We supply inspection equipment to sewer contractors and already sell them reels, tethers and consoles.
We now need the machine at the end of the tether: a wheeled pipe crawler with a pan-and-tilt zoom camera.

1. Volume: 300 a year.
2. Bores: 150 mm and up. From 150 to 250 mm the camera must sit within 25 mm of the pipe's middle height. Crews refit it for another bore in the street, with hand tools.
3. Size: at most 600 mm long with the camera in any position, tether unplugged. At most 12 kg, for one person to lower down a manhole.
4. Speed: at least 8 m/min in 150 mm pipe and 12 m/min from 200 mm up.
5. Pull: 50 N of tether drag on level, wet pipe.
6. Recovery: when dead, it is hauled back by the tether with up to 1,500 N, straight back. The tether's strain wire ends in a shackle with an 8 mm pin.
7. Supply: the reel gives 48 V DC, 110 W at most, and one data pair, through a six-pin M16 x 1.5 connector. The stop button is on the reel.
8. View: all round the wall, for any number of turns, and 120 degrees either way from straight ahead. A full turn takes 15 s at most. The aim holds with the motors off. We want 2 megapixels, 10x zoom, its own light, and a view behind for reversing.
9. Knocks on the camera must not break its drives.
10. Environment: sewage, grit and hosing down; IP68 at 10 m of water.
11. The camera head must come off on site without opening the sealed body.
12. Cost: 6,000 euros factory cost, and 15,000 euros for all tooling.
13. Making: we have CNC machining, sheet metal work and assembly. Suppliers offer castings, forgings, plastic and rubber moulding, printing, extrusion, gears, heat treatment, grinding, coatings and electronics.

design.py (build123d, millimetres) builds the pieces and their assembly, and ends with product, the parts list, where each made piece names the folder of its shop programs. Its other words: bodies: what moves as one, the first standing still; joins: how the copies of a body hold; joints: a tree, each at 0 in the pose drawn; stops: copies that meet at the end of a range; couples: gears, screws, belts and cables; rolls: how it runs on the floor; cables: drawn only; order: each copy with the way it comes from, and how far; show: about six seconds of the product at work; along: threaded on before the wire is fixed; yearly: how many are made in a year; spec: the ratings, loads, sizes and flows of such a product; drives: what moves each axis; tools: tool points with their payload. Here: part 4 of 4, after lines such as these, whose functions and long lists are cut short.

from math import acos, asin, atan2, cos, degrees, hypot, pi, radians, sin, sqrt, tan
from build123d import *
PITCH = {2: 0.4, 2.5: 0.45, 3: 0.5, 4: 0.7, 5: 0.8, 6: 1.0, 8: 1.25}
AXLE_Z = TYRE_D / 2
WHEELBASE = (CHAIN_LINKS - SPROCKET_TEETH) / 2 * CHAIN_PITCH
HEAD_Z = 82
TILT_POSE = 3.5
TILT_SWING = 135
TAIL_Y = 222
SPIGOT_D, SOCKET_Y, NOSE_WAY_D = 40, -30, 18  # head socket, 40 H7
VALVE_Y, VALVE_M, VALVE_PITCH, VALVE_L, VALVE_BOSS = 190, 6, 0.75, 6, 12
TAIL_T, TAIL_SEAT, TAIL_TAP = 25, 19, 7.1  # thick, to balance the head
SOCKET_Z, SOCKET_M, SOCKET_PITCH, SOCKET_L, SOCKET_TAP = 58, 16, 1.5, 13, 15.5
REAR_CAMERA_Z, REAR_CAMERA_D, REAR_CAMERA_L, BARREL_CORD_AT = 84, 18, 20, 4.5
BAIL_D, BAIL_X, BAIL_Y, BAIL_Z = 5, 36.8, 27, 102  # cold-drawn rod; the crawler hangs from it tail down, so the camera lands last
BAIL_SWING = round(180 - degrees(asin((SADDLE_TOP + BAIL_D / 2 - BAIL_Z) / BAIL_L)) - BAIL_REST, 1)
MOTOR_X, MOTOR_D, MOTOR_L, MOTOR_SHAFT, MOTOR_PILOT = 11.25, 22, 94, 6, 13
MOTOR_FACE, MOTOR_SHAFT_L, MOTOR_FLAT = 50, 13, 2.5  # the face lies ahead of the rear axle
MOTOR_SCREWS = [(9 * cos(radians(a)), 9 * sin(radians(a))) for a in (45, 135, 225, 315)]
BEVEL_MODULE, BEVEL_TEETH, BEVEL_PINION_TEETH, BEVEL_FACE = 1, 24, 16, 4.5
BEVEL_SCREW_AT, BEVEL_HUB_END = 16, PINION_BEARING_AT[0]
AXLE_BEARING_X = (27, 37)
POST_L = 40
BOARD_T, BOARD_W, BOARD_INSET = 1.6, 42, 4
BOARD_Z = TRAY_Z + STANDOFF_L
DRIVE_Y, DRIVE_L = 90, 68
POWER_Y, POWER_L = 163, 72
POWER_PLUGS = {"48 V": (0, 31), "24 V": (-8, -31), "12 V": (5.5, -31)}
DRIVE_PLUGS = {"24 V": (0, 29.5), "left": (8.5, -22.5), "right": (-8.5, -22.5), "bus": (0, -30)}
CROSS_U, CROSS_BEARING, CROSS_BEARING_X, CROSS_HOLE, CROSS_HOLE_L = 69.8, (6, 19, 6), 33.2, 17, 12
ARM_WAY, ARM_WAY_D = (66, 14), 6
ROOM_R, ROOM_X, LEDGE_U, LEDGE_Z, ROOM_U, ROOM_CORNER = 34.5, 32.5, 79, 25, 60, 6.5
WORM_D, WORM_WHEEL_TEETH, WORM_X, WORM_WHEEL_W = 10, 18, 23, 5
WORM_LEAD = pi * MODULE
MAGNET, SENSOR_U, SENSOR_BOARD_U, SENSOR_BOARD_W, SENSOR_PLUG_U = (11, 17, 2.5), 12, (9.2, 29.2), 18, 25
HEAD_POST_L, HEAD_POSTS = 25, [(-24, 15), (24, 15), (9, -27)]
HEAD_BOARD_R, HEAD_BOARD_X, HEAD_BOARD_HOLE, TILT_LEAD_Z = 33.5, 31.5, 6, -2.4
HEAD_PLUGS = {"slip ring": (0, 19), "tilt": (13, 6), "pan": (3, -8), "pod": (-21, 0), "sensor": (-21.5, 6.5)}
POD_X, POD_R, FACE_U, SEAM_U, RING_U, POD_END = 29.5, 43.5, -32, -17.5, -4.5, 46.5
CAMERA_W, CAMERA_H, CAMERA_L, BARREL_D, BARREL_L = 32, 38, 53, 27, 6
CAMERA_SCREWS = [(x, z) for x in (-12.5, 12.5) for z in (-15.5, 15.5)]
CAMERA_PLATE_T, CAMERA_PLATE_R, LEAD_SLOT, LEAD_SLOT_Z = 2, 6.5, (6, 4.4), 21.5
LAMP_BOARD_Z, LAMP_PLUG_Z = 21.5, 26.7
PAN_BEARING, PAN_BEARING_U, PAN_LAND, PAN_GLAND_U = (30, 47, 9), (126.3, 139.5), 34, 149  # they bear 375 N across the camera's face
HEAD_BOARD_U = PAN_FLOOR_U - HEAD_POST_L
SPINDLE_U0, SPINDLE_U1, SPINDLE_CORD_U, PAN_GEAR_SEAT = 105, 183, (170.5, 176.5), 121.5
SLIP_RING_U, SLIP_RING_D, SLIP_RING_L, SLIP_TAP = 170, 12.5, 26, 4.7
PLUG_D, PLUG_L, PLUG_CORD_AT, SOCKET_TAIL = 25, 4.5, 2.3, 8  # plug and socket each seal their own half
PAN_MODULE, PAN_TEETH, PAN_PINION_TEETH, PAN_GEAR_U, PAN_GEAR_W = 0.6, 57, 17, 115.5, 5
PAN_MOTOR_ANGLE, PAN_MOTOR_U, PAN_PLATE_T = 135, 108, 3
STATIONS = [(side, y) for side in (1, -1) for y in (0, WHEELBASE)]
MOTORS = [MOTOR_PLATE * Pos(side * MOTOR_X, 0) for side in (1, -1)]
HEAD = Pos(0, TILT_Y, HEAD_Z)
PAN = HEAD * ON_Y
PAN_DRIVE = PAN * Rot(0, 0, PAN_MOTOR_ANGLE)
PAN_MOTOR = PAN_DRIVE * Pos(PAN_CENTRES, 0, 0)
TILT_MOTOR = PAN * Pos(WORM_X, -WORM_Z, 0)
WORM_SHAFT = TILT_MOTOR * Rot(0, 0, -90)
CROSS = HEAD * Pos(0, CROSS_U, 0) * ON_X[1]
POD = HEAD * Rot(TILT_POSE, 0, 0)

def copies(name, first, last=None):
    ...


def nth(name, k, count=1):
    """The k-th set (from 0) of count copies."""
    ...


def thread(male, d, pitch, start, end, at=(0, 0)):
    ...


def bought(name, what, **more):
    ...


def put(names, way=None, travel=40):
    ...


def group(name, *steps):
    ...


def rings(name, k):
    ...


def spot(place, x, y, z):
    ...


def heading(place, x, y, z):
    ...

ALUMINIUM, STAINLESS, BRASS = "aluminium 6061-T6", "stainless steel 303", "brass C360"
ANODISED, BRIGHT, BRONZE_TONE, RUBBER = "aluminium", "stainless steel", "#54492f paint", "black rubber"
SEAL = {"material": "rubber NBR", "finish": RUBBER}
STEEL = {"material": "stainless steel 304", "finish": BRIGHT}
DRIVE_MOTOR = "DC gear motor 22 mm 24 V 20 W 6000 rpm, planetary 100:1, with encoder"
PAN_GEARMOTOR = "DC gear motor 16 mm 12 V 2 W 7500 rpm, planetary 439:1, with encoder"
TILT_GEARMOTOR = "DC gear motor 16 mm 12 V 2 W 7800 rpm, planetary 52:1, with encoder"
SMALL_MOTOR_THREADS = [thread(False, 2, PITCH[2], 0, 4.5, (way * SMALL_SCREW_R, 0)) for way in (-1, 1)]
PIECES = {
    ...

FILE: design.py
    # screws, all stainless A4; they and the ring nuts are set with medium threadlocker, which keeps water out of the threads; no join names it
    **{name: {"bought": size, "finish": BRIGHT} for size, names in {
        "ISO4762 M2x5": ["Camera screw", "Sensor screw"], "ISO4762 M2x6": ["Slip ring screw"], "ISO4762 M2x8": ["Lamp screw"],
        "ISO4762 M2.5x6": ["Cover screw", "Motor screw"], "ISO4762 M2.5x8": ["Bezel screw"], "ISO4762 M2.5x10": ["Pan hub screw"],
        "ISO4762 M3x8": ["Carrier screw"], "ISO4762 M3x10": ["Lid screw"], "ISO4762 M3x12": ["Tilt plate screw", "Motor plate screw"],
        "ISO4762 M3x20": ["Pan bracket screw"], "ISO4762 M4x10": ["Foot screw", "Axle screw", "Wheel screw"],
        "ISO4762 M4x16": ["Clamp screw"], "ISO4762 M4x25": ["Tail screw"],
        "ISO7380 M3x6": ["Socket screw", "Plug screw", "Rear camera screw", "Board screw", "Head board screw"], "ISO7380 M3x8": ["Tray screw"],
        "ISO7380 M3x10": ["Eccentric screw"], "ISO7380 M4x8": ["Bail screw"], "ISO7380 M5x12": ["Hub screw"],
        "ISO10642 M2x6": ["Pan motor screw", "Tilt motor screw"], "ISO10642 M3x8": ["Collar screw"],
        "ISO4026 M2.5x3": ["Pan set screw", "Small pulley set screw"],
        "ISO4026 M3x3": ["Pinion set screw"], "ISO4026 M3x12": ["Trunnion set screw"],
        "ISO2338 2.5x6": ["Bezel dowel"], "ISO2338 3x10": ["Foot dowel", "Tilt plate dowel"], "ISO2338 3x16": ["Pan dowel"], "ISO2338 4x20": ["Locating pin"],
        "ISO4035 M8x1": ["Tilt clutch nut"], "DIN6799 5": ["Cross shaft clip"], "STANDOFF M3x6": ["Standoff"],
    }.items() for name in names},
    **bought("Bail bush", "spacer sleeve 4.3x6x4", **STEEL),
    **bought("Stop pin", "hardened dowel pin ISO 8734 3x8", material="bearing steel 100Cr6", finish="steel"),
    **bought("Tilt pin", "hardened dowel pin ISO 8734 3x26", material="bearing steel 100Cr6", finish="steel"),
    **bought("Vent screw", "sealing button head screw M4x6, with its O-ring", **STEEL, threads=[thread(True, 4, PITCH[4], 0, -6)]),
    **bought("Axle washer", "large washer ISO 7093 M4", **STEEL), **bought("Hub washer", "large washer ISO 7093 M5", **STEEL),
    **{name: {"bought": f"hexagon spacer M3x{length} male-female", "material": BRASS, "finish": "brass",
              "threads": [thread(True, 3, PITCH[3], 0, -6), thread(False, 3, PITCH[3], length, length - 8)]}
       for name, length in (("Tray post", POST_L), ("Head post", HEAD_POST_L))},
    # bearings and seals
    **{f"{name} {side}": {"bought": size} for name, size in (
        ("Axle bearing", "BEARING 6001"), ("Tilt bearing", "BEARING 6802"), ("Cross bearing", "BEARING 626"), ("Pinion bearing", "BEARING 6800"),
        ("Worm bearing", "BEARING 695"), ("Journal bearing", "BEARING 683")) for side in ("inner", "outer")},
    **bought("Pan bearing inner", "ball bearing 6906 30x47x9", material="bearing steel 100Cr6", finish="steel", grams=17),
    **bought("Pan bearing outer", "ball bearing 6906 30x47x9", material="bearing steel 100Cr6", finish="steel", grams=28),
    **bought("Axle seal", "X-ring 20.35x1.78 NBR", **SEAL), **bought("Pan seal", "X-ring 34.65x1.78 NBR", **SEAL), **bought("Tilt seal", "X-ring 15.6x1.78 NBR", **SEAL),
    **{name: {"bought": size, **SEAL} for size, names in {
        "ORING 9.5x1.5": ["Trunnion O-ring"], "ORING 12x1": ["Lamp O-ring"], "ORING 15x1.5": ["Socket O-ring", "Rear camera O-ring"], "ORING 22x1.5": ["Plug O-ring"],
        "ORING 25x1.5": ["Axle gland O-ring"], "ORING 34x1.5": ["Window O-ring"], "ORING 36x2": ["Spigot O-ring"], "ORING 38x2": ["Carrier O-ring"],
        "ORING 44x1.5": ["Pan gland O-ring"], "ORING 74x1.2": ["Pan O-ring"], "O-ring 164x2 NBR": ["Lid O-ring"], "O-ring 51x1.2 NBR": ["Tail O-ring"],
        "O-ring 84x1.2 NBR": ["Cover O-ring"], "O-ring 71x1.2 NBR": ["Pod O-ring"],
    }.items() for name in names},
    # drives
    **bought("Drive motor", DRIVE_MOTOR, finish="steel", grams=175, threads=[thread(False, 2.5, PITCH[2.5], 0, 5.5, at) for at in MOTOR_SCREWS]),
    **bought("Drive motor shaft", DRIVE_MOTOR, finish="steel", grams=5),
    **bought("Pan motor", PAN_GEARMOTOR, finish="steel", grams=48, threads=SMALL_MOTOR_THREADS), **bought("Pan motor shaft", PAN_GEARMOTOR, finish="steel", grams=1),
    **bought("Tilt motor", TILT_GEARMOTOR, finish="steel", grams=40, threads=SMALL_MOTOR_THREADS), **bought("Tilt motor shaft", TILT_GEARMOTOR, finish="steel", grams=1),
    **bought("Bevel wheel", "bevel gear module 1, 24 teeth, hardened, bored to a hexagon of 8", material="case-hardening steel 16MnCr5", finish="blackened steel"),
    **bought("Bevel pinion", "bevel gear module 1, 16 teeth, hardened, D bore 6x5.5", material="case-hardening steel 16MnCr5", finish="blackened steel",
             threads=[{"male": False, "d": 3, "pitch": PITCH[3], "from": [0, 5.5, BEVEL_SCREW_AT], "to": [0, MOTOR_FLAT, BEVEL_SCREW_AT]}]),
    **bought("Chain", "roller chain 04C, 72 links, with connecting link", material="steel C45", finish="steel", grams=65),
    **bought("Wear strip", "self-adhesive nylon wear strip 9x3, 120 long", material="PA6", finish="white plastic"),
    **bought("Belt", "toothed belt HTD 213-3M-6", material="rubber CR", finish=RUBBER),
    **bought("Pan clutch lining", "friction washer 20x26x1", material="phenolic laminate", finish="brown plastic"),
    **bought("Tilt clutch lining", "friction washer 8x12.5x1", material="phenolic laminate", finish="brown plastic"),
    **bought("Pan clutch shim", "shim washer 20x26x1", **STEEL), **bought("Tilt clutch shim", "shim washer DIN 988 8x14x1", **STEEL),
    **bought("Tilt clutch spring", "disc spring DIN 2093 C 16x8.2x0.4, 0.9 free", material="spring steel", finish="blackened steel", flexible=True),
    **bought("Pan clutch spring", "wave spring washer 20x26x0.5, 1.1 free, 250 N at 0.8", material="spring steel", finish="blackened steel", flexible=True),
    # electrics and optics; the O-rings that come under the heads of tether socket, vent screw and valves aren't drawn
    **bought("Slip ring", "capsule slip ring 12.5 mm, 12 ways, 2 A, video rated", finish="black plastic", grams=12),
    **bought("Slip ring rotor", "capsule slip ring 12.5 mm, 12 ways, 2 A, video rated", finish="black plastic", grams=3),
    **bought("Head plug", "sealed keyed flange plug, 12 pins, 3 A, tight to 2 bar unmated", finish="steel", grams=18),
    **bought("Head socket", "sealed keyed flange socket, 12 pins, 3 A, tight to 2 bar unmated", finish="steel", grams=22),
    **bought("Tether socket", "sealed bulkhead socket M16x1.5, 6 pins, 60 V 5 A, keyed, with its O-ring", finish=BRIGHT, grams=45,
             threads=[thread(True, SOCKET_M, SOCKET_PITCH, 0, -SOCKET_L)]),
    **bought("Rear camera", "sealed flange camera, barrel 18, with window and LED ring, 12 V 3 W", finish="black paint", grams=35),
    **bought("Zoom camera", "block camera 2 megapixels, 10x zoom, 12 V 3.5 W", finish="black plastic", grams=85,
             threads=[thread(False, 2, PITCH[2], 0, 4.5, at) for at in CAMERA_SCREWS]),
    **bought("Link module", "two-wire video and data modem module, 12 V 3 W", finish="green plastic", grams=22),
    **bought("Gap pad", "self-adhesive soft thermal gap pad 36x40x5, 1.5 W/mK", material="silicone", finish="grey plastic", grams=15),
    **bought("Window", "sapphire window 34x3", material="glass", finish="clear"),
    **bought("Lamp glass", "toughened glass window 12x2", material="glass", finish="clear"),
    **bought("Lamp lens", "LED collimator lens 10 mm", material="PC", finish="clear"),
    **bought("Tilt magnet", "ring magnet 17x11x2.5, magnetised across its diameter", finish="steel", grams=2.5),
    **bought("Fill valve", "gas fill valve M6x0.75 with sealing cap and its O-ring", finish=BRIGHT, grams=3,
             threads=[thread(True, VALVE_M, VALVE_PITCH, 0, -VALVE_L)]),
    **bought("Desiccant", "self-adhesive silica gel pack 1 g", finish="white plastic", grams=1.5), **bought("Index magnet", "MAGNET 2x5"),
}

LEFT, RIGHT, FRONT, BACK, ABOVE, BELOW = (1, 0, 0), (-1, 0, 0), (0, -1, 0), (0, 1, 0), (0, 0, 1), (0, 0, -1)
POD_FRONT, POD_BACK = heading(POD, 0, -1, 0), heading(POD, 0, 1, 0)
WHEELS = ["left front wheel", "left rear wheel", "right front wheel", "right rear wheel"]
AXLE_ENDS_PARTS = ["End sleeve-1", "Bevel wheel-1", "End sleeve-2", "Bevel wheel-2"]
CARRIERS = ["Front carrier-1", "Carrier-1", "Front carrier-2", "Carrier-2"]

# The pan gear and the worm wheel are listed with their shafts, though each slips in its clutch under a knock
BODIES = {
    "body": ["Body-1"],
    **{wheel: [*(f"{name}-{k + 1}" for name in ("Axle", "Axle spacer", "Axle washer", "Axle screw", "Sprocket", "Wheel hub", "Base tyre", "Hub washer",
                                               "Hub screw", "Rim", "Road tyre")),
               AXLE_ENDS_PARTS[k], *nth("Axle bearing inner", k, 2), *nth("Wheel screw", k, 4)] for k, wheel in enumerate(WHEELS)},
    **{f"{side} motor shaft": [*(f"{name}-{k + 1}" for name in ("Drive motor shaft", "Pinion shaft", "Bevel pinion", "Pinion set screw")),
                               *nth("Pinion bearing inner", k, 2)] for k, side in enumerate(("left", "right"))},
    "bail": ["Bail-1"],
    "fork": ["Fork-1", "Pan hub-1", *copies("Pan bearing outer", 1, 2), "Pan gland-1", "Pan gland O-ring-1", *copies("Pan seal", 1, 2), "Pan O-ring-1",
             *copies("Pan hub screw", 1, 8), "Pan bracket-1", "Pan bridge-1", "Journal bearing outer-1", *copies("Pan dowel", 1, 2),
             *copies("Pan bracket screw", 1, 2), "Pan motor-1", *copies("Pan motor screw", 1, 2), "Slip ring rotor-1", *copies("Head post", 1, 3),
             "Head board-1", *copies("Head board screw", 1, 3), *copies("Arm cover", 1, 2), *copies("Cover O-ring", 1, 2), *copies("Cover screw", 1, 16),
             "Fill valve-2", "Desiccant-2", *copies("Tilt bearing outer", 1, 2), *copies("Tilt seal", 1, 2), "Sensor board-1", *copies("Sensor screw", 1, 2),
             "Tilt plate-1", *copies("Tilt plate screw", 1, 2), *copies("Tilt plate dowel", 1, 2), "Tilt motor-1", *copies("Tilt motor screw", 1, 2),
             *copies("Worm bearing outer", 1, 2), *copies("Cross bearing outer", 1, 2), "Belt-1", "Eccentric-1", "Eccentric screw-1"],
    "pan pinion": ["Pan motor shaft-1", "Pan pinion-1", "Pan set screw-1", "Journal bearing inner-1"],
    "worm": ["Worm-1", "Tilt motor shaft-1", *copies("Worm bearing inner", 1, 2)],
    "cross shaft": ["Cross shaft-1", "Worm wheel-1", *copies("Tilt clutch lining", 1, 2), "Tilt clutch shim-1", "Tilt clutch spring-1",
                    *copies("Tilt clutch nut", 1, 2), *copies("Cross bearing inner", 1, 2), "Cross shaft clip-1", "Small pulley-1", "Small pulley set screw-1"],
    "pod": ["Pod housing-1", "Large pulley-1", *copies("Tilt pin", 1, 2), "Stop pin-1", "Drive trunnion-1", "Wire trunnion-1", *copies("Trunnion O-ring", 1, 2),
            *copies("Tilt bearing inner", 1, 2), "Trunnion set screw-1", "Pod O-ring-1", "Camera plate-1", "Zoom camera-1",
            *copies("Camera screw", 1, 4), *copies("Lamp board", 1, 2), *copies("Lamp screw", 1, 4), "Bezel-1", *copies("Bezel screw", 1, 12),
            *copies("Bezel dowel", 1, 2), *[copy for name in ("Lamp glass", "Lamp O-ring", "Lamp lens", "Lens holder") for copy in copies(name, 1, 4)],
            "Window O-ring-1", "Window-1", "Window ring-1", "Tilt magnet-1"],
}

JOINS = [
    *[[f"Base tyre-{k}", f"Wheel hub-{k}", "glue"] for k in range(1, 5)], *[[f"Road tyre-{k}", f"Rim-{k}", "glue"] for k in range(1, 5)],
    *[[name, CARRIERS[k], "press"] for k in range(4) for name in nth("Axle bearing outer", k, 2) + nth("Axle gland", k)],
    *[[name, "Fork-1", "press"] for kind in ("Tilt bearing outer", "Cross bearing outer", "Tilt plate dowel") for name in copies(kind, 1, 2)],
    *[[name, "Pan hub-1", "press"] for name in ("Pan bearing outer-1", "Pan bearing outer-2", "Pan gland-1", "Pan dowel-1", "Pan dowel-2")],
    *[[name, "Motor bracket-1", "press"] for name in copies("Pinion bearing outer", 1, 4)],
    *[[name, "Tray-1", "press"] for name in copies("Standoff", 1, 12)],  # self-clinching
    *[[name, "Body-1", "press"] for name in copies("Foot dowel", 1, 2)], *[[name, "Body-1", "glue"] for name in copies("Wear strip", 1, 2)],
    *[[name, "Bezel-1", "press"] for name in copies("Lens holder", 1, 4)], *[[name, "Pod housing-1", "press"] for name in copies("Bezel dowel", 1, 2)],
    ["Worm bearing outer-1", "Fork-1", "press"], ["Worm bearing outer-2", "Tilt plate-1", "press"], ["Journal bearing outer-1", "Pan bridge-1", "press"],
    *[[f"Tilt pin-{k}", name, "glue"] for k, mate in ((1, "Pod housing-1"), (2, "Large pulley-1")) for name in (mate, "Drive trunnion-1")],
    ["Tilt magnet-1", "Wire trunnion-1", "glue"], *[[name, "Tray-1", "glue"] for name in copies("Gap pad", 1, 2)],
    ["Locating pin-1", "Spindle-1", "press"], ["Stop pin-1", "Large pulley-1", "press"], ["Index magnet-1", "Spindle-1", "glue"],
    ["Desiccant-1", "Lid-1", "glue"], ["Desiccant-2", "Arm cover-2", "glue"], ["Cross shaft clip-1", "Cross shaft-1", "snap"],
]


def hinge(name, on, moves, at, axis, **more):
    return {"name": name, "type": "hinge", "on": on, "moves": moves, "at": list(at), "axis": list(axis), **more}


JOINTS = [
    *[hinge(wheel, "body", wheel, (side * AXLE_BEARING_X[1], y, AXLE_Z), LEFT) for wheel, (side, y) in zip(WHEELS, STATIONS)],
    *[hinge(name, "body", name, spot(at, 0, 0, MOTOR_FACE), BACK) for name, at in zip(("left motor shaft", "right motor shaft"), MOTORS)],
    hinge("bail", "body", "bail", (0, BAIL_Y, BAIL_Z), LEFT, range=[0, BAIL_SWING], holds_by="hand"),
    hinge("pan", "body", "fork", spot(PAN, 0, 0, PAN_BEARING_U[1]), BACK),
    hinge("pan pinion", "fork", "pan pinion", spot(PAN_MOTOR, 0, 0, PAN_MOTOR_U), BACK),
    hinge("tilt", "fork", "pod", spot(HEAD, 0, 0, 0), LEFT, range=[-TILT_SWING - TILT_POSE, TILT_SWING - TILT_POSE]),
    hinge("cross shaft", "fork", "cross shaft", spot(CROSS, 0, 0, 0), LEFT),
    hinge("worm", "fork", "worm", spot(TILT_MOTOR, 0, 0, LEDGE_U), BACK),
]

BEVEL_RATIO = BEVEL_TEETH / BEVEL_PINION_TEETH
COUPLES = [
    {"follows": "left motor shaft", "drive": "left rear wheel", "ratio": BEVEL_RATIO, "between": ["Bevel pinion-1", "Bevel wheel-1"]},
    {"follows": "right motor shaft", "drive": "right rear wheel", "ratio": -BEVEL_RATIO, "between": ["Bevel pinion-2", "Bevel wheel-2"]},
    {"follows": "left front wheel", "drive": "left rear wheel", "between": ["Sprocket-1", "Sprocket-2"], "belt": "Chain-1"},
    {"follows": "right front wheel", "drive": "right rear wheel", "between": ["Sprocket-3", "Sprocket-4"], "belt": "Chain-2"},
    {"follows": "pan pinion", "drive": "pan", "ratio": PAN_TEETH / PAN_PINION_TEETH, "between": ["Pan pinion-1", "Pan gear-1"]},
    {"follows": "cross shaft", "drive": "tilt", "between": ["Small pulley-1", "Large pulley-1"], "belt": "Belt-1"},
    {"follows": "worm", "drive": "cross shaft", "ratio": -WORM_WHEEL_TEETH, "between": ["Worm-1", "Worm wheel-1"]},
]


def cartridge(k):
    """An axle in its carrier, built on the bench."""
    out, inward, n = (STATIONS[k][0], 0, 0), (-STATIONS[k][0], 0, 0), k + 1
    gland = group(f"gland {n}", put(f"Axle gland-{n}"), put(f"Axle gland O-ring-{n}", inward), put(f"Axle seal-{2 * n - 1}", inward), put(f"Axle seal-{2 * n}", out))
    return group(f"cartridge {n}", put(CARRIERS[k]), put(rings("Axle bearing", 2 * n), out), put(f"Axle spacer-{n}", inward),
                 put(rings("Axle bearing", 2 * n - 1), inward), gland, put(f"@gland {n}", out), put(f"Carrier O-ring-{n}", inward),
                 put(f"Axle-{n}", out, 60), *[put(name, inward) for name in (f"Sprocket-{n}", AXLE_ENDS_PARTS[k], f"Axle washer-{n}", f"Axle screw-{n}")])


def wheel_steps(k):
    out, n = (STATIONS[k][0], 0, 0), k + 1
    return [group(f"base wheel {n}", put(f"Wheel hub-{n}"), put(f"Base tyre-{n}", out)), put(f"@base wheel {n}", out), put(f"Hub washer-{n}", out),
            put(f"Hub screw-{n}", out), group(f"road wheel {n}", put(f"Rim-{n}"), put(f"Road tyre-{n}", out)), put(f"@road wheel {n}", out),
            put(nth("Wheel screw", k, 4), out)]


PAN_OUT = heading(PAN_DRIVE, 1, 0, 0)
PAN_UNIT = group(
    "pan unit", put("Pan hub-1"), put(rings("Pan bearing", 1), FRONT), put("Pan spacer-1", BACK), put(rings("Pan bearing", 2), BACK),
    group("pan gland", put("Pan gland-1"), put("Pan gland O-ring-1", FRONT), put("Pan seal-1", FRONT), put("Pan seal-2", BACK)), put("@pan gland", BACK),
    put(copies("Pan dowel", 1, 2), FRONT),
    group("spindle", put("Spindle-1"), put("Locating pin-1", BACK), put("Index magnet-1", FRONT), put(["Slip ring-1", "Slip ring rotor-1"], BACK, 60),
          put(copies("Slip ring screw", 1, 3), BACK), group("plug", put("Head plug-1"), put("Plug O-ring-1", FRONT)), put("@plug", BACK),
          put(copies("Plug screw", 1, 2), BACK)),
    put("@spindle", BACK, 70), put("Pan nut-1", FRONT),
    group("bridge", put("Pan bridge-1"), put(rings("Journal bearing", 1), FRONT)), put("@bridge", FRONT),
    *[put(name, FRONT) for name in ("Pan clutch lining-1", "Pan gear-1", "Pan clutch lining-2", "Pan clutch shim-1", "Pan clutch spring-1", "Pan clutch nut-1")],
    group("pan drive", put("Pan bracket-1"), put(["Pan motor-1", "Pan motor shaft-1"], FRONT), put(copies("Pan motor screw", 1, 2), BACK),
          put("Pan pinion-1", BACK), put("Pan set screw-1", PAN_OUT)),
    put("@pan drive", FRONT), put(copies("Pan bracket screw", 1, 2), FRONT, 70),
    put(copies("Head post", 1, 3), FRONT, 70), put("Head board-1", FRONT, 50), put(copies("Head board screw", 1, 3), FRONT, 50))

HEAD_UNIT = group(
    "head", put("Fork-1"), put("Fill valve-2", BELOW),
    put("Tilt seal-1", LEFT), put("Tilt seal-2", RIGHT), put(rings("Tilt bearing", 1), LEFT), put(rings("Tilt bearing", 2), RIGHT),
    put("Pod housing-1", FRONT, 100),
    group("drive trunnion", put("Drive trunnion-1"), put("Trunnion O-ring-1", RIGHT)), put("@drive trunnion", LEFT),
    group("wire trunnion", put("Wire trunnion-1"), put("Trunnion O-ring-2", LEFT), put("Tilt magnet-1", RIGHT)), put("@wire trunnion", RIGHT),
    put(["Tilt pin-1", "Trunnion set screw-1"], POD_FRONT), put(copies("Bezel dowel", 1, 2), POD_FRONT),
    put("Sensor board-1", RIGHT), put(copies("Sensor screw", 1, 2), RIGHT),
    group("camera", put("Camera plate-1"), put("Zoom camera-1", POD_BACK), put(copies("Camera screw", 1, 4), POD_FRONT)),
    put("@camera", POD_FRONT, 80), put(copies("Lamp board", 1, 2), POD_FRONT), put(copies("Lamp screw", 1, 4), POD_FRONT), put("Pod O-ring-1", POD_FRONT),
    *[group(f"lens {k}", put(f"Lens holder-{k}"), put(f"Lamp lens-{k}", POD_FRONT)) for k in range(1, 5)],
    group("face", put("Bezel-1"), put(copies("Lamp glass", 1, 4), POD_BACK), put(copies("Lamp O-ring", 1, 4), POD_BACK),
          *[put(name, POD_BACK) for name in ("@lens 1", "@lens 2", "@lens 3", "@lens 4", "Window-1", "Window O-ring-1", "Window ring-1")]),
    put("@face", POD_FRONT), put(copies("Bezel screw", 1, 12), POD_FRONT),
    put(rings("Worm bearing", 1), BACK, 50), put(copies("Tilt plate dowel", 1, 2), BACK), put(rings("Cross bearing", 2), RIGHT),
    group("tilt clutch", put("Cross shaft-1"), *[put(name, RIGHT, 80) for name in (
        "Tilt clutch lining-1", "Worm wheel-1", "Tilt clutch lining-2", "Tilt clutch shim-1", "Tilt clutch spring-1", "Tilt clutch nut-1", "Tilt clutch nut-2")]),
    put("@tilt clutch", LEFT, 100), put(rings("Cross bearing", 1), LEFT), put("Cross shaft clip-1", ABOVE), put("Small pulley-1", LEFT),
    put("Small pulley set screw-1", BACK),
    {**put("Worm-1", BACK, 50), "lead": WORM_LEAD, "at": spot(WORM_SHAFT, 0, 0, CROSS_U)},
    group("tilt drive", put("Tilt plate-1"), put(["Tilt motor-1", "Tilt motor shaft-1"], BACK), put(copies("Tilt motor screw", 1, 2), FRONT),
          put(rings("Worm bearing", 2), FRONT)),
    put("@tilt drive", BACK), put(copies("Tilt plate screw", 1, 2), BACK),
    group("large pulley", put("Large pulley-1"), put("Stop pin-1", LEFT)), put("@large pulley", LEFT), put("Tilt pin-2", heading(POD, 0, 0, 1)),
    {"put": ["Belt-1"], "in_place": "wound"},  # an endless belt, slipped over the pulleys
    put("Eccentric-1", LEFT), put("Eccentric screw-1", LEFT),
    group("left cover", put("Arm cover-1"), put("Cover O-ring-1", RIGHT)), put("@left cover", LEFT), put(nth("Cover screw", 0, 8), LEFT),
    group("right cover", put("Arm cover-2"), put("Cover O-ring-2", LEFT), put("Desiccant-2", LEFT)), put("@right cover", RIGHT), put(nth("Cover screw", 1, 8), RIGHT),
    put("Pan O-ring-1", BACK), PAN_UNIT, put("@pan unit", BACK, 70), put(copies("Pan hub screw", 1, 8), BACK),
    put("Collar-1", BACK, 90), put(copies("Collar screw", 1, 4), BACK), put("Spigot O-ring-1", BACK), put("Spigot O-ring-2", BACK))

ORDER = [
    put("Body-1"), put(copies("Foot dowel", 1, 2), ABOVE, 80), put(copies("Wear strip", 1, 2), ABOVE, 80),
    group("motor plate", put("Motor plate-1"), *[put([f"Drive motor-{k}", f"Drive motor shaft-{k}"], FRONT) for k in (1, 2)], put(copies("Motor screw", 1, 8), BACK)),
    group("motors", put("Motor bracket-1"), *[put(rings("Pinion bearing", k), FRONT) for k in (1, 3)], put(copies("Pinion shaft", 1, 2), FRONT),
          *[put(rings("Pinion bearing", k), FRONT) for k in (2, 4)], put("@motor plate", FRONT), put(copies("Motor plate screw", 1, 2), FRONT, 110),
          put(copies("Bevel pinion", 1, 2), BACK), put(copies("Pinion set screw", 1, 2), ABOVE)),
    put("@motors", ABOVE, 80), put(copies("Foot screw", 1, 2), ABOVE, 80),
    *[step for k, (side, _) in enumerate(STATIONS) for step in (cartridge(k), put(f"@cartridge {k + 1}", (side, 0, 0)), put(nth("Carrier screw", k, 4), (side, 0, 0)))],
    {"put": copies("Chain", 1, 2), "in_place": "threaded"},
    group("socket", put("Head socket-1"), put("Socket O-ring-1", BACK)), put("@socket", FRONT), put(copies("Socket screw", 1, 2), FRONT),
    put(copies("Tray post", 1, 4), ABOVE, 80),
    group("tray", put("Tray-1"), put(copies("Standoff", 1, 12), BELOW)), put("@tray", ABOVE), put(copies("Tray screw", 1, 4), ABOVE),
    put(copies("Gap pad", 1, 2), ABOVE), put(["Link module-1", "Drive board-1", "Power board-1"], ABOVE), put(copies("Board screw", 1, 12), ABOVE),
    group("rear camera", put("Rear camera-1"), put("Rear camera O-ring-1", FRONT)),
    group("tail", put("Tail plate-1"), put("Tow eye-1", BACK), put("Tether socket-1", BACK), put("@rear camera", BACK),
          put(copies("Rear camera screw", 1, 2), BACK), put("Tail O-ring-1", FRONT)),
    put("@tail", BACK), put(copies("Tail screw", 1, 4), BACK),
    group("lid", put("Lid-1"), put("Fill valve-1", ABOVE), put("Desiccant-1", BELOW), put("Lid O-ring-1", BELOW)),
    put("@lid", ABOVE), put(copies("Lid screw", 1, 14), ABOVE), put("Bail-1", ABOVE),
    *[put(f"{name}-{k}", way) for k, way in ((1, LEFT), (2, RIGHT)) for name in ("Bail bush", "Bail screw")],
    HEAD_UNIT, put("@head", FRONT, 50), put("Saddle-1", ABOVE), put("Clamp plate-1", ABOVE), put(copies("Clamp screw", 1, 4), ABOVE),
    put("Vent screw-1", BELOW),
    *[step for k in range(4) for step in wheel_steps(k)],
]


def cable(d, finish, *stretches):
    """Straight runs between corners, with bends of three diameters. Each stretch is a body, its place and corners there."""
    way = [(body, (place * Pos(*corner)).position) for body, place, *run in stretches for corner in run]
    runs = [(b - a).normalized() for (_, a), (_, b) in zip(way, way[1:])]
    through = [(*way[0], runs[0])]
    for (body, corner), before, after in zip(way[1:], runs, runs[1:]):
        back = 3.1 * d * tan(radians(before.get_angle(after)) / 2)
        through += [(body, corner - before * back, before), (body, corner + after * back, after)]
    through.append((*way[-1], runs[-1]))
    return {"d": d, "finish": finish, "through": [[body, [round(v, 2) for v in at], [round(v, 3) for v in to]] for body, at, to in through]}


def in_body(*run):
    return ("body", Location(), *run)


def plug(at, board_y, height):
    """From a socket on one of the body's boards straight up."""
    return [(at[0], board_y + at[1], z) for z in (BOARD_Z + BOARD_T, height)]


def head_plug_at(name, u):
    """From a socket on the head board straight forward."""
    x, z = HEAD_PLUGS[name]
    return [(x, HEAD_BOARD_U - BOARD_T, z), (x, u, z)]


def into_arm(name):
    """From the head board round a service loop, and through the right arm."""
    return [*head_plug_at(name, 77), (-10, 77, 1), (-10, 88, 10), (-10, 88, 20), (-10, ARM_WAY[0], 20), (-20, *ARM_WAY), (LEAD_X, *ARM_WAY)]


def into_pod(d, finish, shift, *in_pod):
    """Round a slack loop under the right cover and through the hollow trunnion."""
    loop, side_by_side = [(LEAD_X, u, z) for u, z in ((0, 14), (-13, 7), (-13, -7), (0, -13), (0, 0))], Pos(shift, shift, shift)
    return cable(d, finish, ("fork", HEAD * side_by_side, *into_arm("pod"), *loop), ("pod", POD * side_by_side, (-17.9, 0, 0)), ("pod", POD, *in_pod))


def to_lamps(way):
    """Two wires for the LEDs and two for the thermistor, through the slot in camera plate and lamp board to the board's plug."""
    z = way * (LEAD_SLOT_Z - 1)
    return into_pod(1.2, "red plastic", 0.9 * way, (-17.9, -2, z), (0, -10, z), (0, -21.9, z), (0, -21.9, way * (LAMP_PLUG_Z - 1.5)))


LINK_TOP, MOTOR_TAIL, LEAD_X = BOARD_Z + BOARD_T + 7, WHEELBASE - MOTOR_FACE - MOTOR_L, -44.6
TETHER_END, REAR_CAMERA_END = TAIL_Y + TAIL_T - SOCKET_L, TAIL_Y + TAIL_T - REAR_CAMERA_L

# Rails
#   48 V, 2.5 A: from the reel through the tether socket to the power board (fuse 3.15 A, polarity diode, 60 V clamp ahead of converters for 65 V).
#     The stop button is on the reel and cuts this rail.
#   24 V, 3.5 A: power board to drive board, which clamps it.
#   12 V, 3.5 A: power board to link module and rear camera (0.5 A, fuse 1 A), and to the head (1.85 A at most, fuse 2.5 A) by three ways
#     of head plug and slip ring and two 2 A contacts for each pole.
#   7 V, 1.2 A: head board to the two lamp boards (four LEDs, 6 W). The controller trims this rail to hold the current that it reads at a shunt.
#     It lowers that current when the thermistor on either lamp board grows too warm.
#   3.3 V: made on the drive board and the head board for logic and encoders.
# Loads
#   Drive motors (1.1 A, limited to 1.5 A) and their encoders: two DRV8871 on the drive board, one six-core lead each. A relay that drops out
#     without power, or when the rail rises past 27 V, takes both off their drivers and shorts them: it brakes, and hauling charges nothing.
#   Pan and tilt motors (0.25 A, limited to 0.36 A) and their encoders: two DRV8871 on the head board, one six-core lead each.
#   Tilt angle: the sensor board, by a six-core lead to the head board's SPI plug. Pan index, head pressure: on the head board.
#   Inclination, body pressure: on the drive board. Both boards hang on the link module's RS-485 bus.
#   Zoom camera: 12 V (0.3 A, resettable fuse 0.5 A), control and video through the hollow trunnion; its video passes head board, slip ring
#     and head plug to the link module.
CABLES = [
    cable(2, "red plastic", in_body((0, TETHER_END, SOCKET_Z), (0, 206.6, SOCKET_Z), (0, 206.6, 111), *plug(POWER_PLUGS["48 V"], POWER_Y, 111)[::-1])),
    cable(1.5, "blue plastic", in_body((4, TETHER_END, SOCKET_Z), (4, 205, SOCKET_Z), (4, 205, 80), (4, 51, 80), (4, 51, 109), (4, 36, 109), (4, 36, LINK_TOP))),
    cable(2, "black rubber", in_body((-3, REAR_CAMERA_END, 84), (-3, 51, 84), (-3, 51, 110.5), (-3, 36, 110.5), (-3, 36, LINK_TOP))),
    cable(2, "red plastic", in_body(*plug(POWER_PLUGS["24 V"], POWER_Y, 110), *plug(DRIVE_PLUGS["24 V"], DRIVE_Y, 110)[::-1])),
    cable(1.5, "yellow plastic", in_body(*plug(POWER_PLUGS["12 V"], POWER_Y, 114), (10, 30, 114), (10, 30, LINK_TOP))),
    cable(2, "yellow plastic", in_body(*plug((POWER_PLUGS["12 V"][0] + 2.5, POWER_PLUGS["12 V"][1]), POWER_Y, 110), (16, 100, 110), (16, 20, 110), (4, -2, 110),
                                       (4, -2, HEAD_Z), (4, SOCKET_Y + SOCKET_TAIL, HEAD_Z))),
    cable(2, "black rubber", in_body((-4, 14, LINK_TOP), (-4, 14, 110.5), (-4, -2, 110.5), (-4, -2, HEAD_Z), (-4, SOCKET_Y + SOCKET_TAIL, HEAD_Z))),
    cable(1.2, "blue plastic", in_body((1, 30, LINK_TOP), (1, 30, 108), (0.5, 44, 111.5), *plug(DRIVE_PLUGS["bus"], DRIVE_Y, 111.5)[::-1])),
    *[cable(2, "grey plastic", in_body((x, MOTOR_TAIL, AXLE_Z), (x, 22, AXLE_Z), (x, 22, 83), (x, 50, 83), (x, 50, 111), *plug(DRIVE_PLUGS[name], DRIVE_Y, 111)[::-1]))
      for x, name in ((MOTOR_X, "left"), (-MOTOR_X, "right"))],
    cable(3, "grey plastic", ("body", HEAD, (0, SPINDLE_U1 - PLUG_L, 0), (0, SLIP_RING_U + 2, 0))),
    cable(3, "grey plastic", ("fork", HEAD, (0, SLIP_RING_U - SLIP_RING_L - 4, 0), (0, 82, 0), *head_plug_at("slip ring", 82)[::-1])),
    cable(2, "grey plastic", ("fork", HEAD, (WORM_X, 122, -4.6), (WORM_X, 112, TILT_LEAD_Z), (WORM_X, 88, TILT_LEAD_Z), *head_plug_at("tilt", 88)[::-1])),
    cable(2, "grey plastic", ("fork", HEAD, *head_plug_at("pan", 65.5), (-8.6, 65.5, -12.8))),
    cable(1.2, "blue plastic", ("fork", HEAD * Pos(1.8, -1.5, 0), *into_arm("sensor")), ("fork", HEAD, (-42.6, 38, 0), (-42.6, SENSOR_PLUG_U, 0))),
    into_pod(1.2, "black rubber", 0, (-17.9, 41.5, 0), (-8, 41.5, 0), (-8, SEAM_U + CAMERA_L, 0)),
    to_lamps(1), to_lamps(-1),
]

product = {
    "name": "Pipe inspection crawler",
    "yearly": 300,
    "pieces": PIECES,
    "bodies": BODIES,
    "joins": JOINS,
    "joints": JOINTS,
    "couples": COUPLES,
    "stops": [{"joint": "bail", "at": 0, "between": ["Bail-1", "Lid-1"]}, {"joint": "bail", "at": BAIL_SWING, "between": ["Bail-1", "Saddle-1"]},
              *[{"joint": "tilt", "at": way * TILT_SWING - TILT_POSE, "between": ["Stop pin-1", "Arm cover-1"]} for way in (-1, 1)]],
    "rolls": {"along": list(FRONT), "wheels": [[wheel, f"Road tyre-{k + 1}"] for k, wheel in enumerate(WHEELS)]},
    "drives": [
        # 32 mN m x 100 x 1.5 at 62 % gives 3 N m at 40 rpm, 16 m/min, and 4 N m at the driver's limit; the tyres slip at 2
        {"joint": "left rear wheel", "by": ["Drive motor-1", "Drive motor shaft-1"], "rated": 3, "peak": 4, "speed": 240},
        {"joint": "right rear wheel", "by": ["Drive motor-2", "Drive motor shaft-2"], "rated": 3, "peak": 4, "speed": 240},
        # the clutch is set to slip at the peak, which is 1.5 x 17 / 57 = 0.45 N m at a gearhead that bears 0.45 for good and 0.7 briefly
        {"joint": "pan", "by": ["Pan motor-1", "Pan motor shaft-1"], "rated": 1, "peak": 1.5, "speed": 30},
        # 2.4 mN m x 52 x 18 x 2 at 25 %; the clutch is set to slip at the peak
        {"joint": "tilt", "by": ["Tilt motor-1", "Tilt motor shaft-1"], "rated": 0.5, "peak": 1, "speed": 25},
    ],
    "tools": [{"on": "Bezel-1", "at": spot(POD, 0, FACE_U, 0), "payload_kg": 0}],  # the camera is its only load
    "cables": CABLES,
    "order": ORDER,
    "show": [{"light": True, "seconds": 0.3}, {"move": {"roll": 220}, "seconds": 1.5}, {"move": {"tilt": -90}, "seconds": 1},
             {"move": {"pan": 360}, "seconds": 2.2}, {"move": {"tilt": 60}, "seconds": 1}, {"move": {"tilt": 0, "roll": 0}, "seconds": 1.5}],
    "spec": {"grams": 9500, "volts": 48, "watts": 110, "ip": 68,
             "loads": [{"on": "Tow eye-1", "newtons": 1500, "way": list(BACK)}]},
}
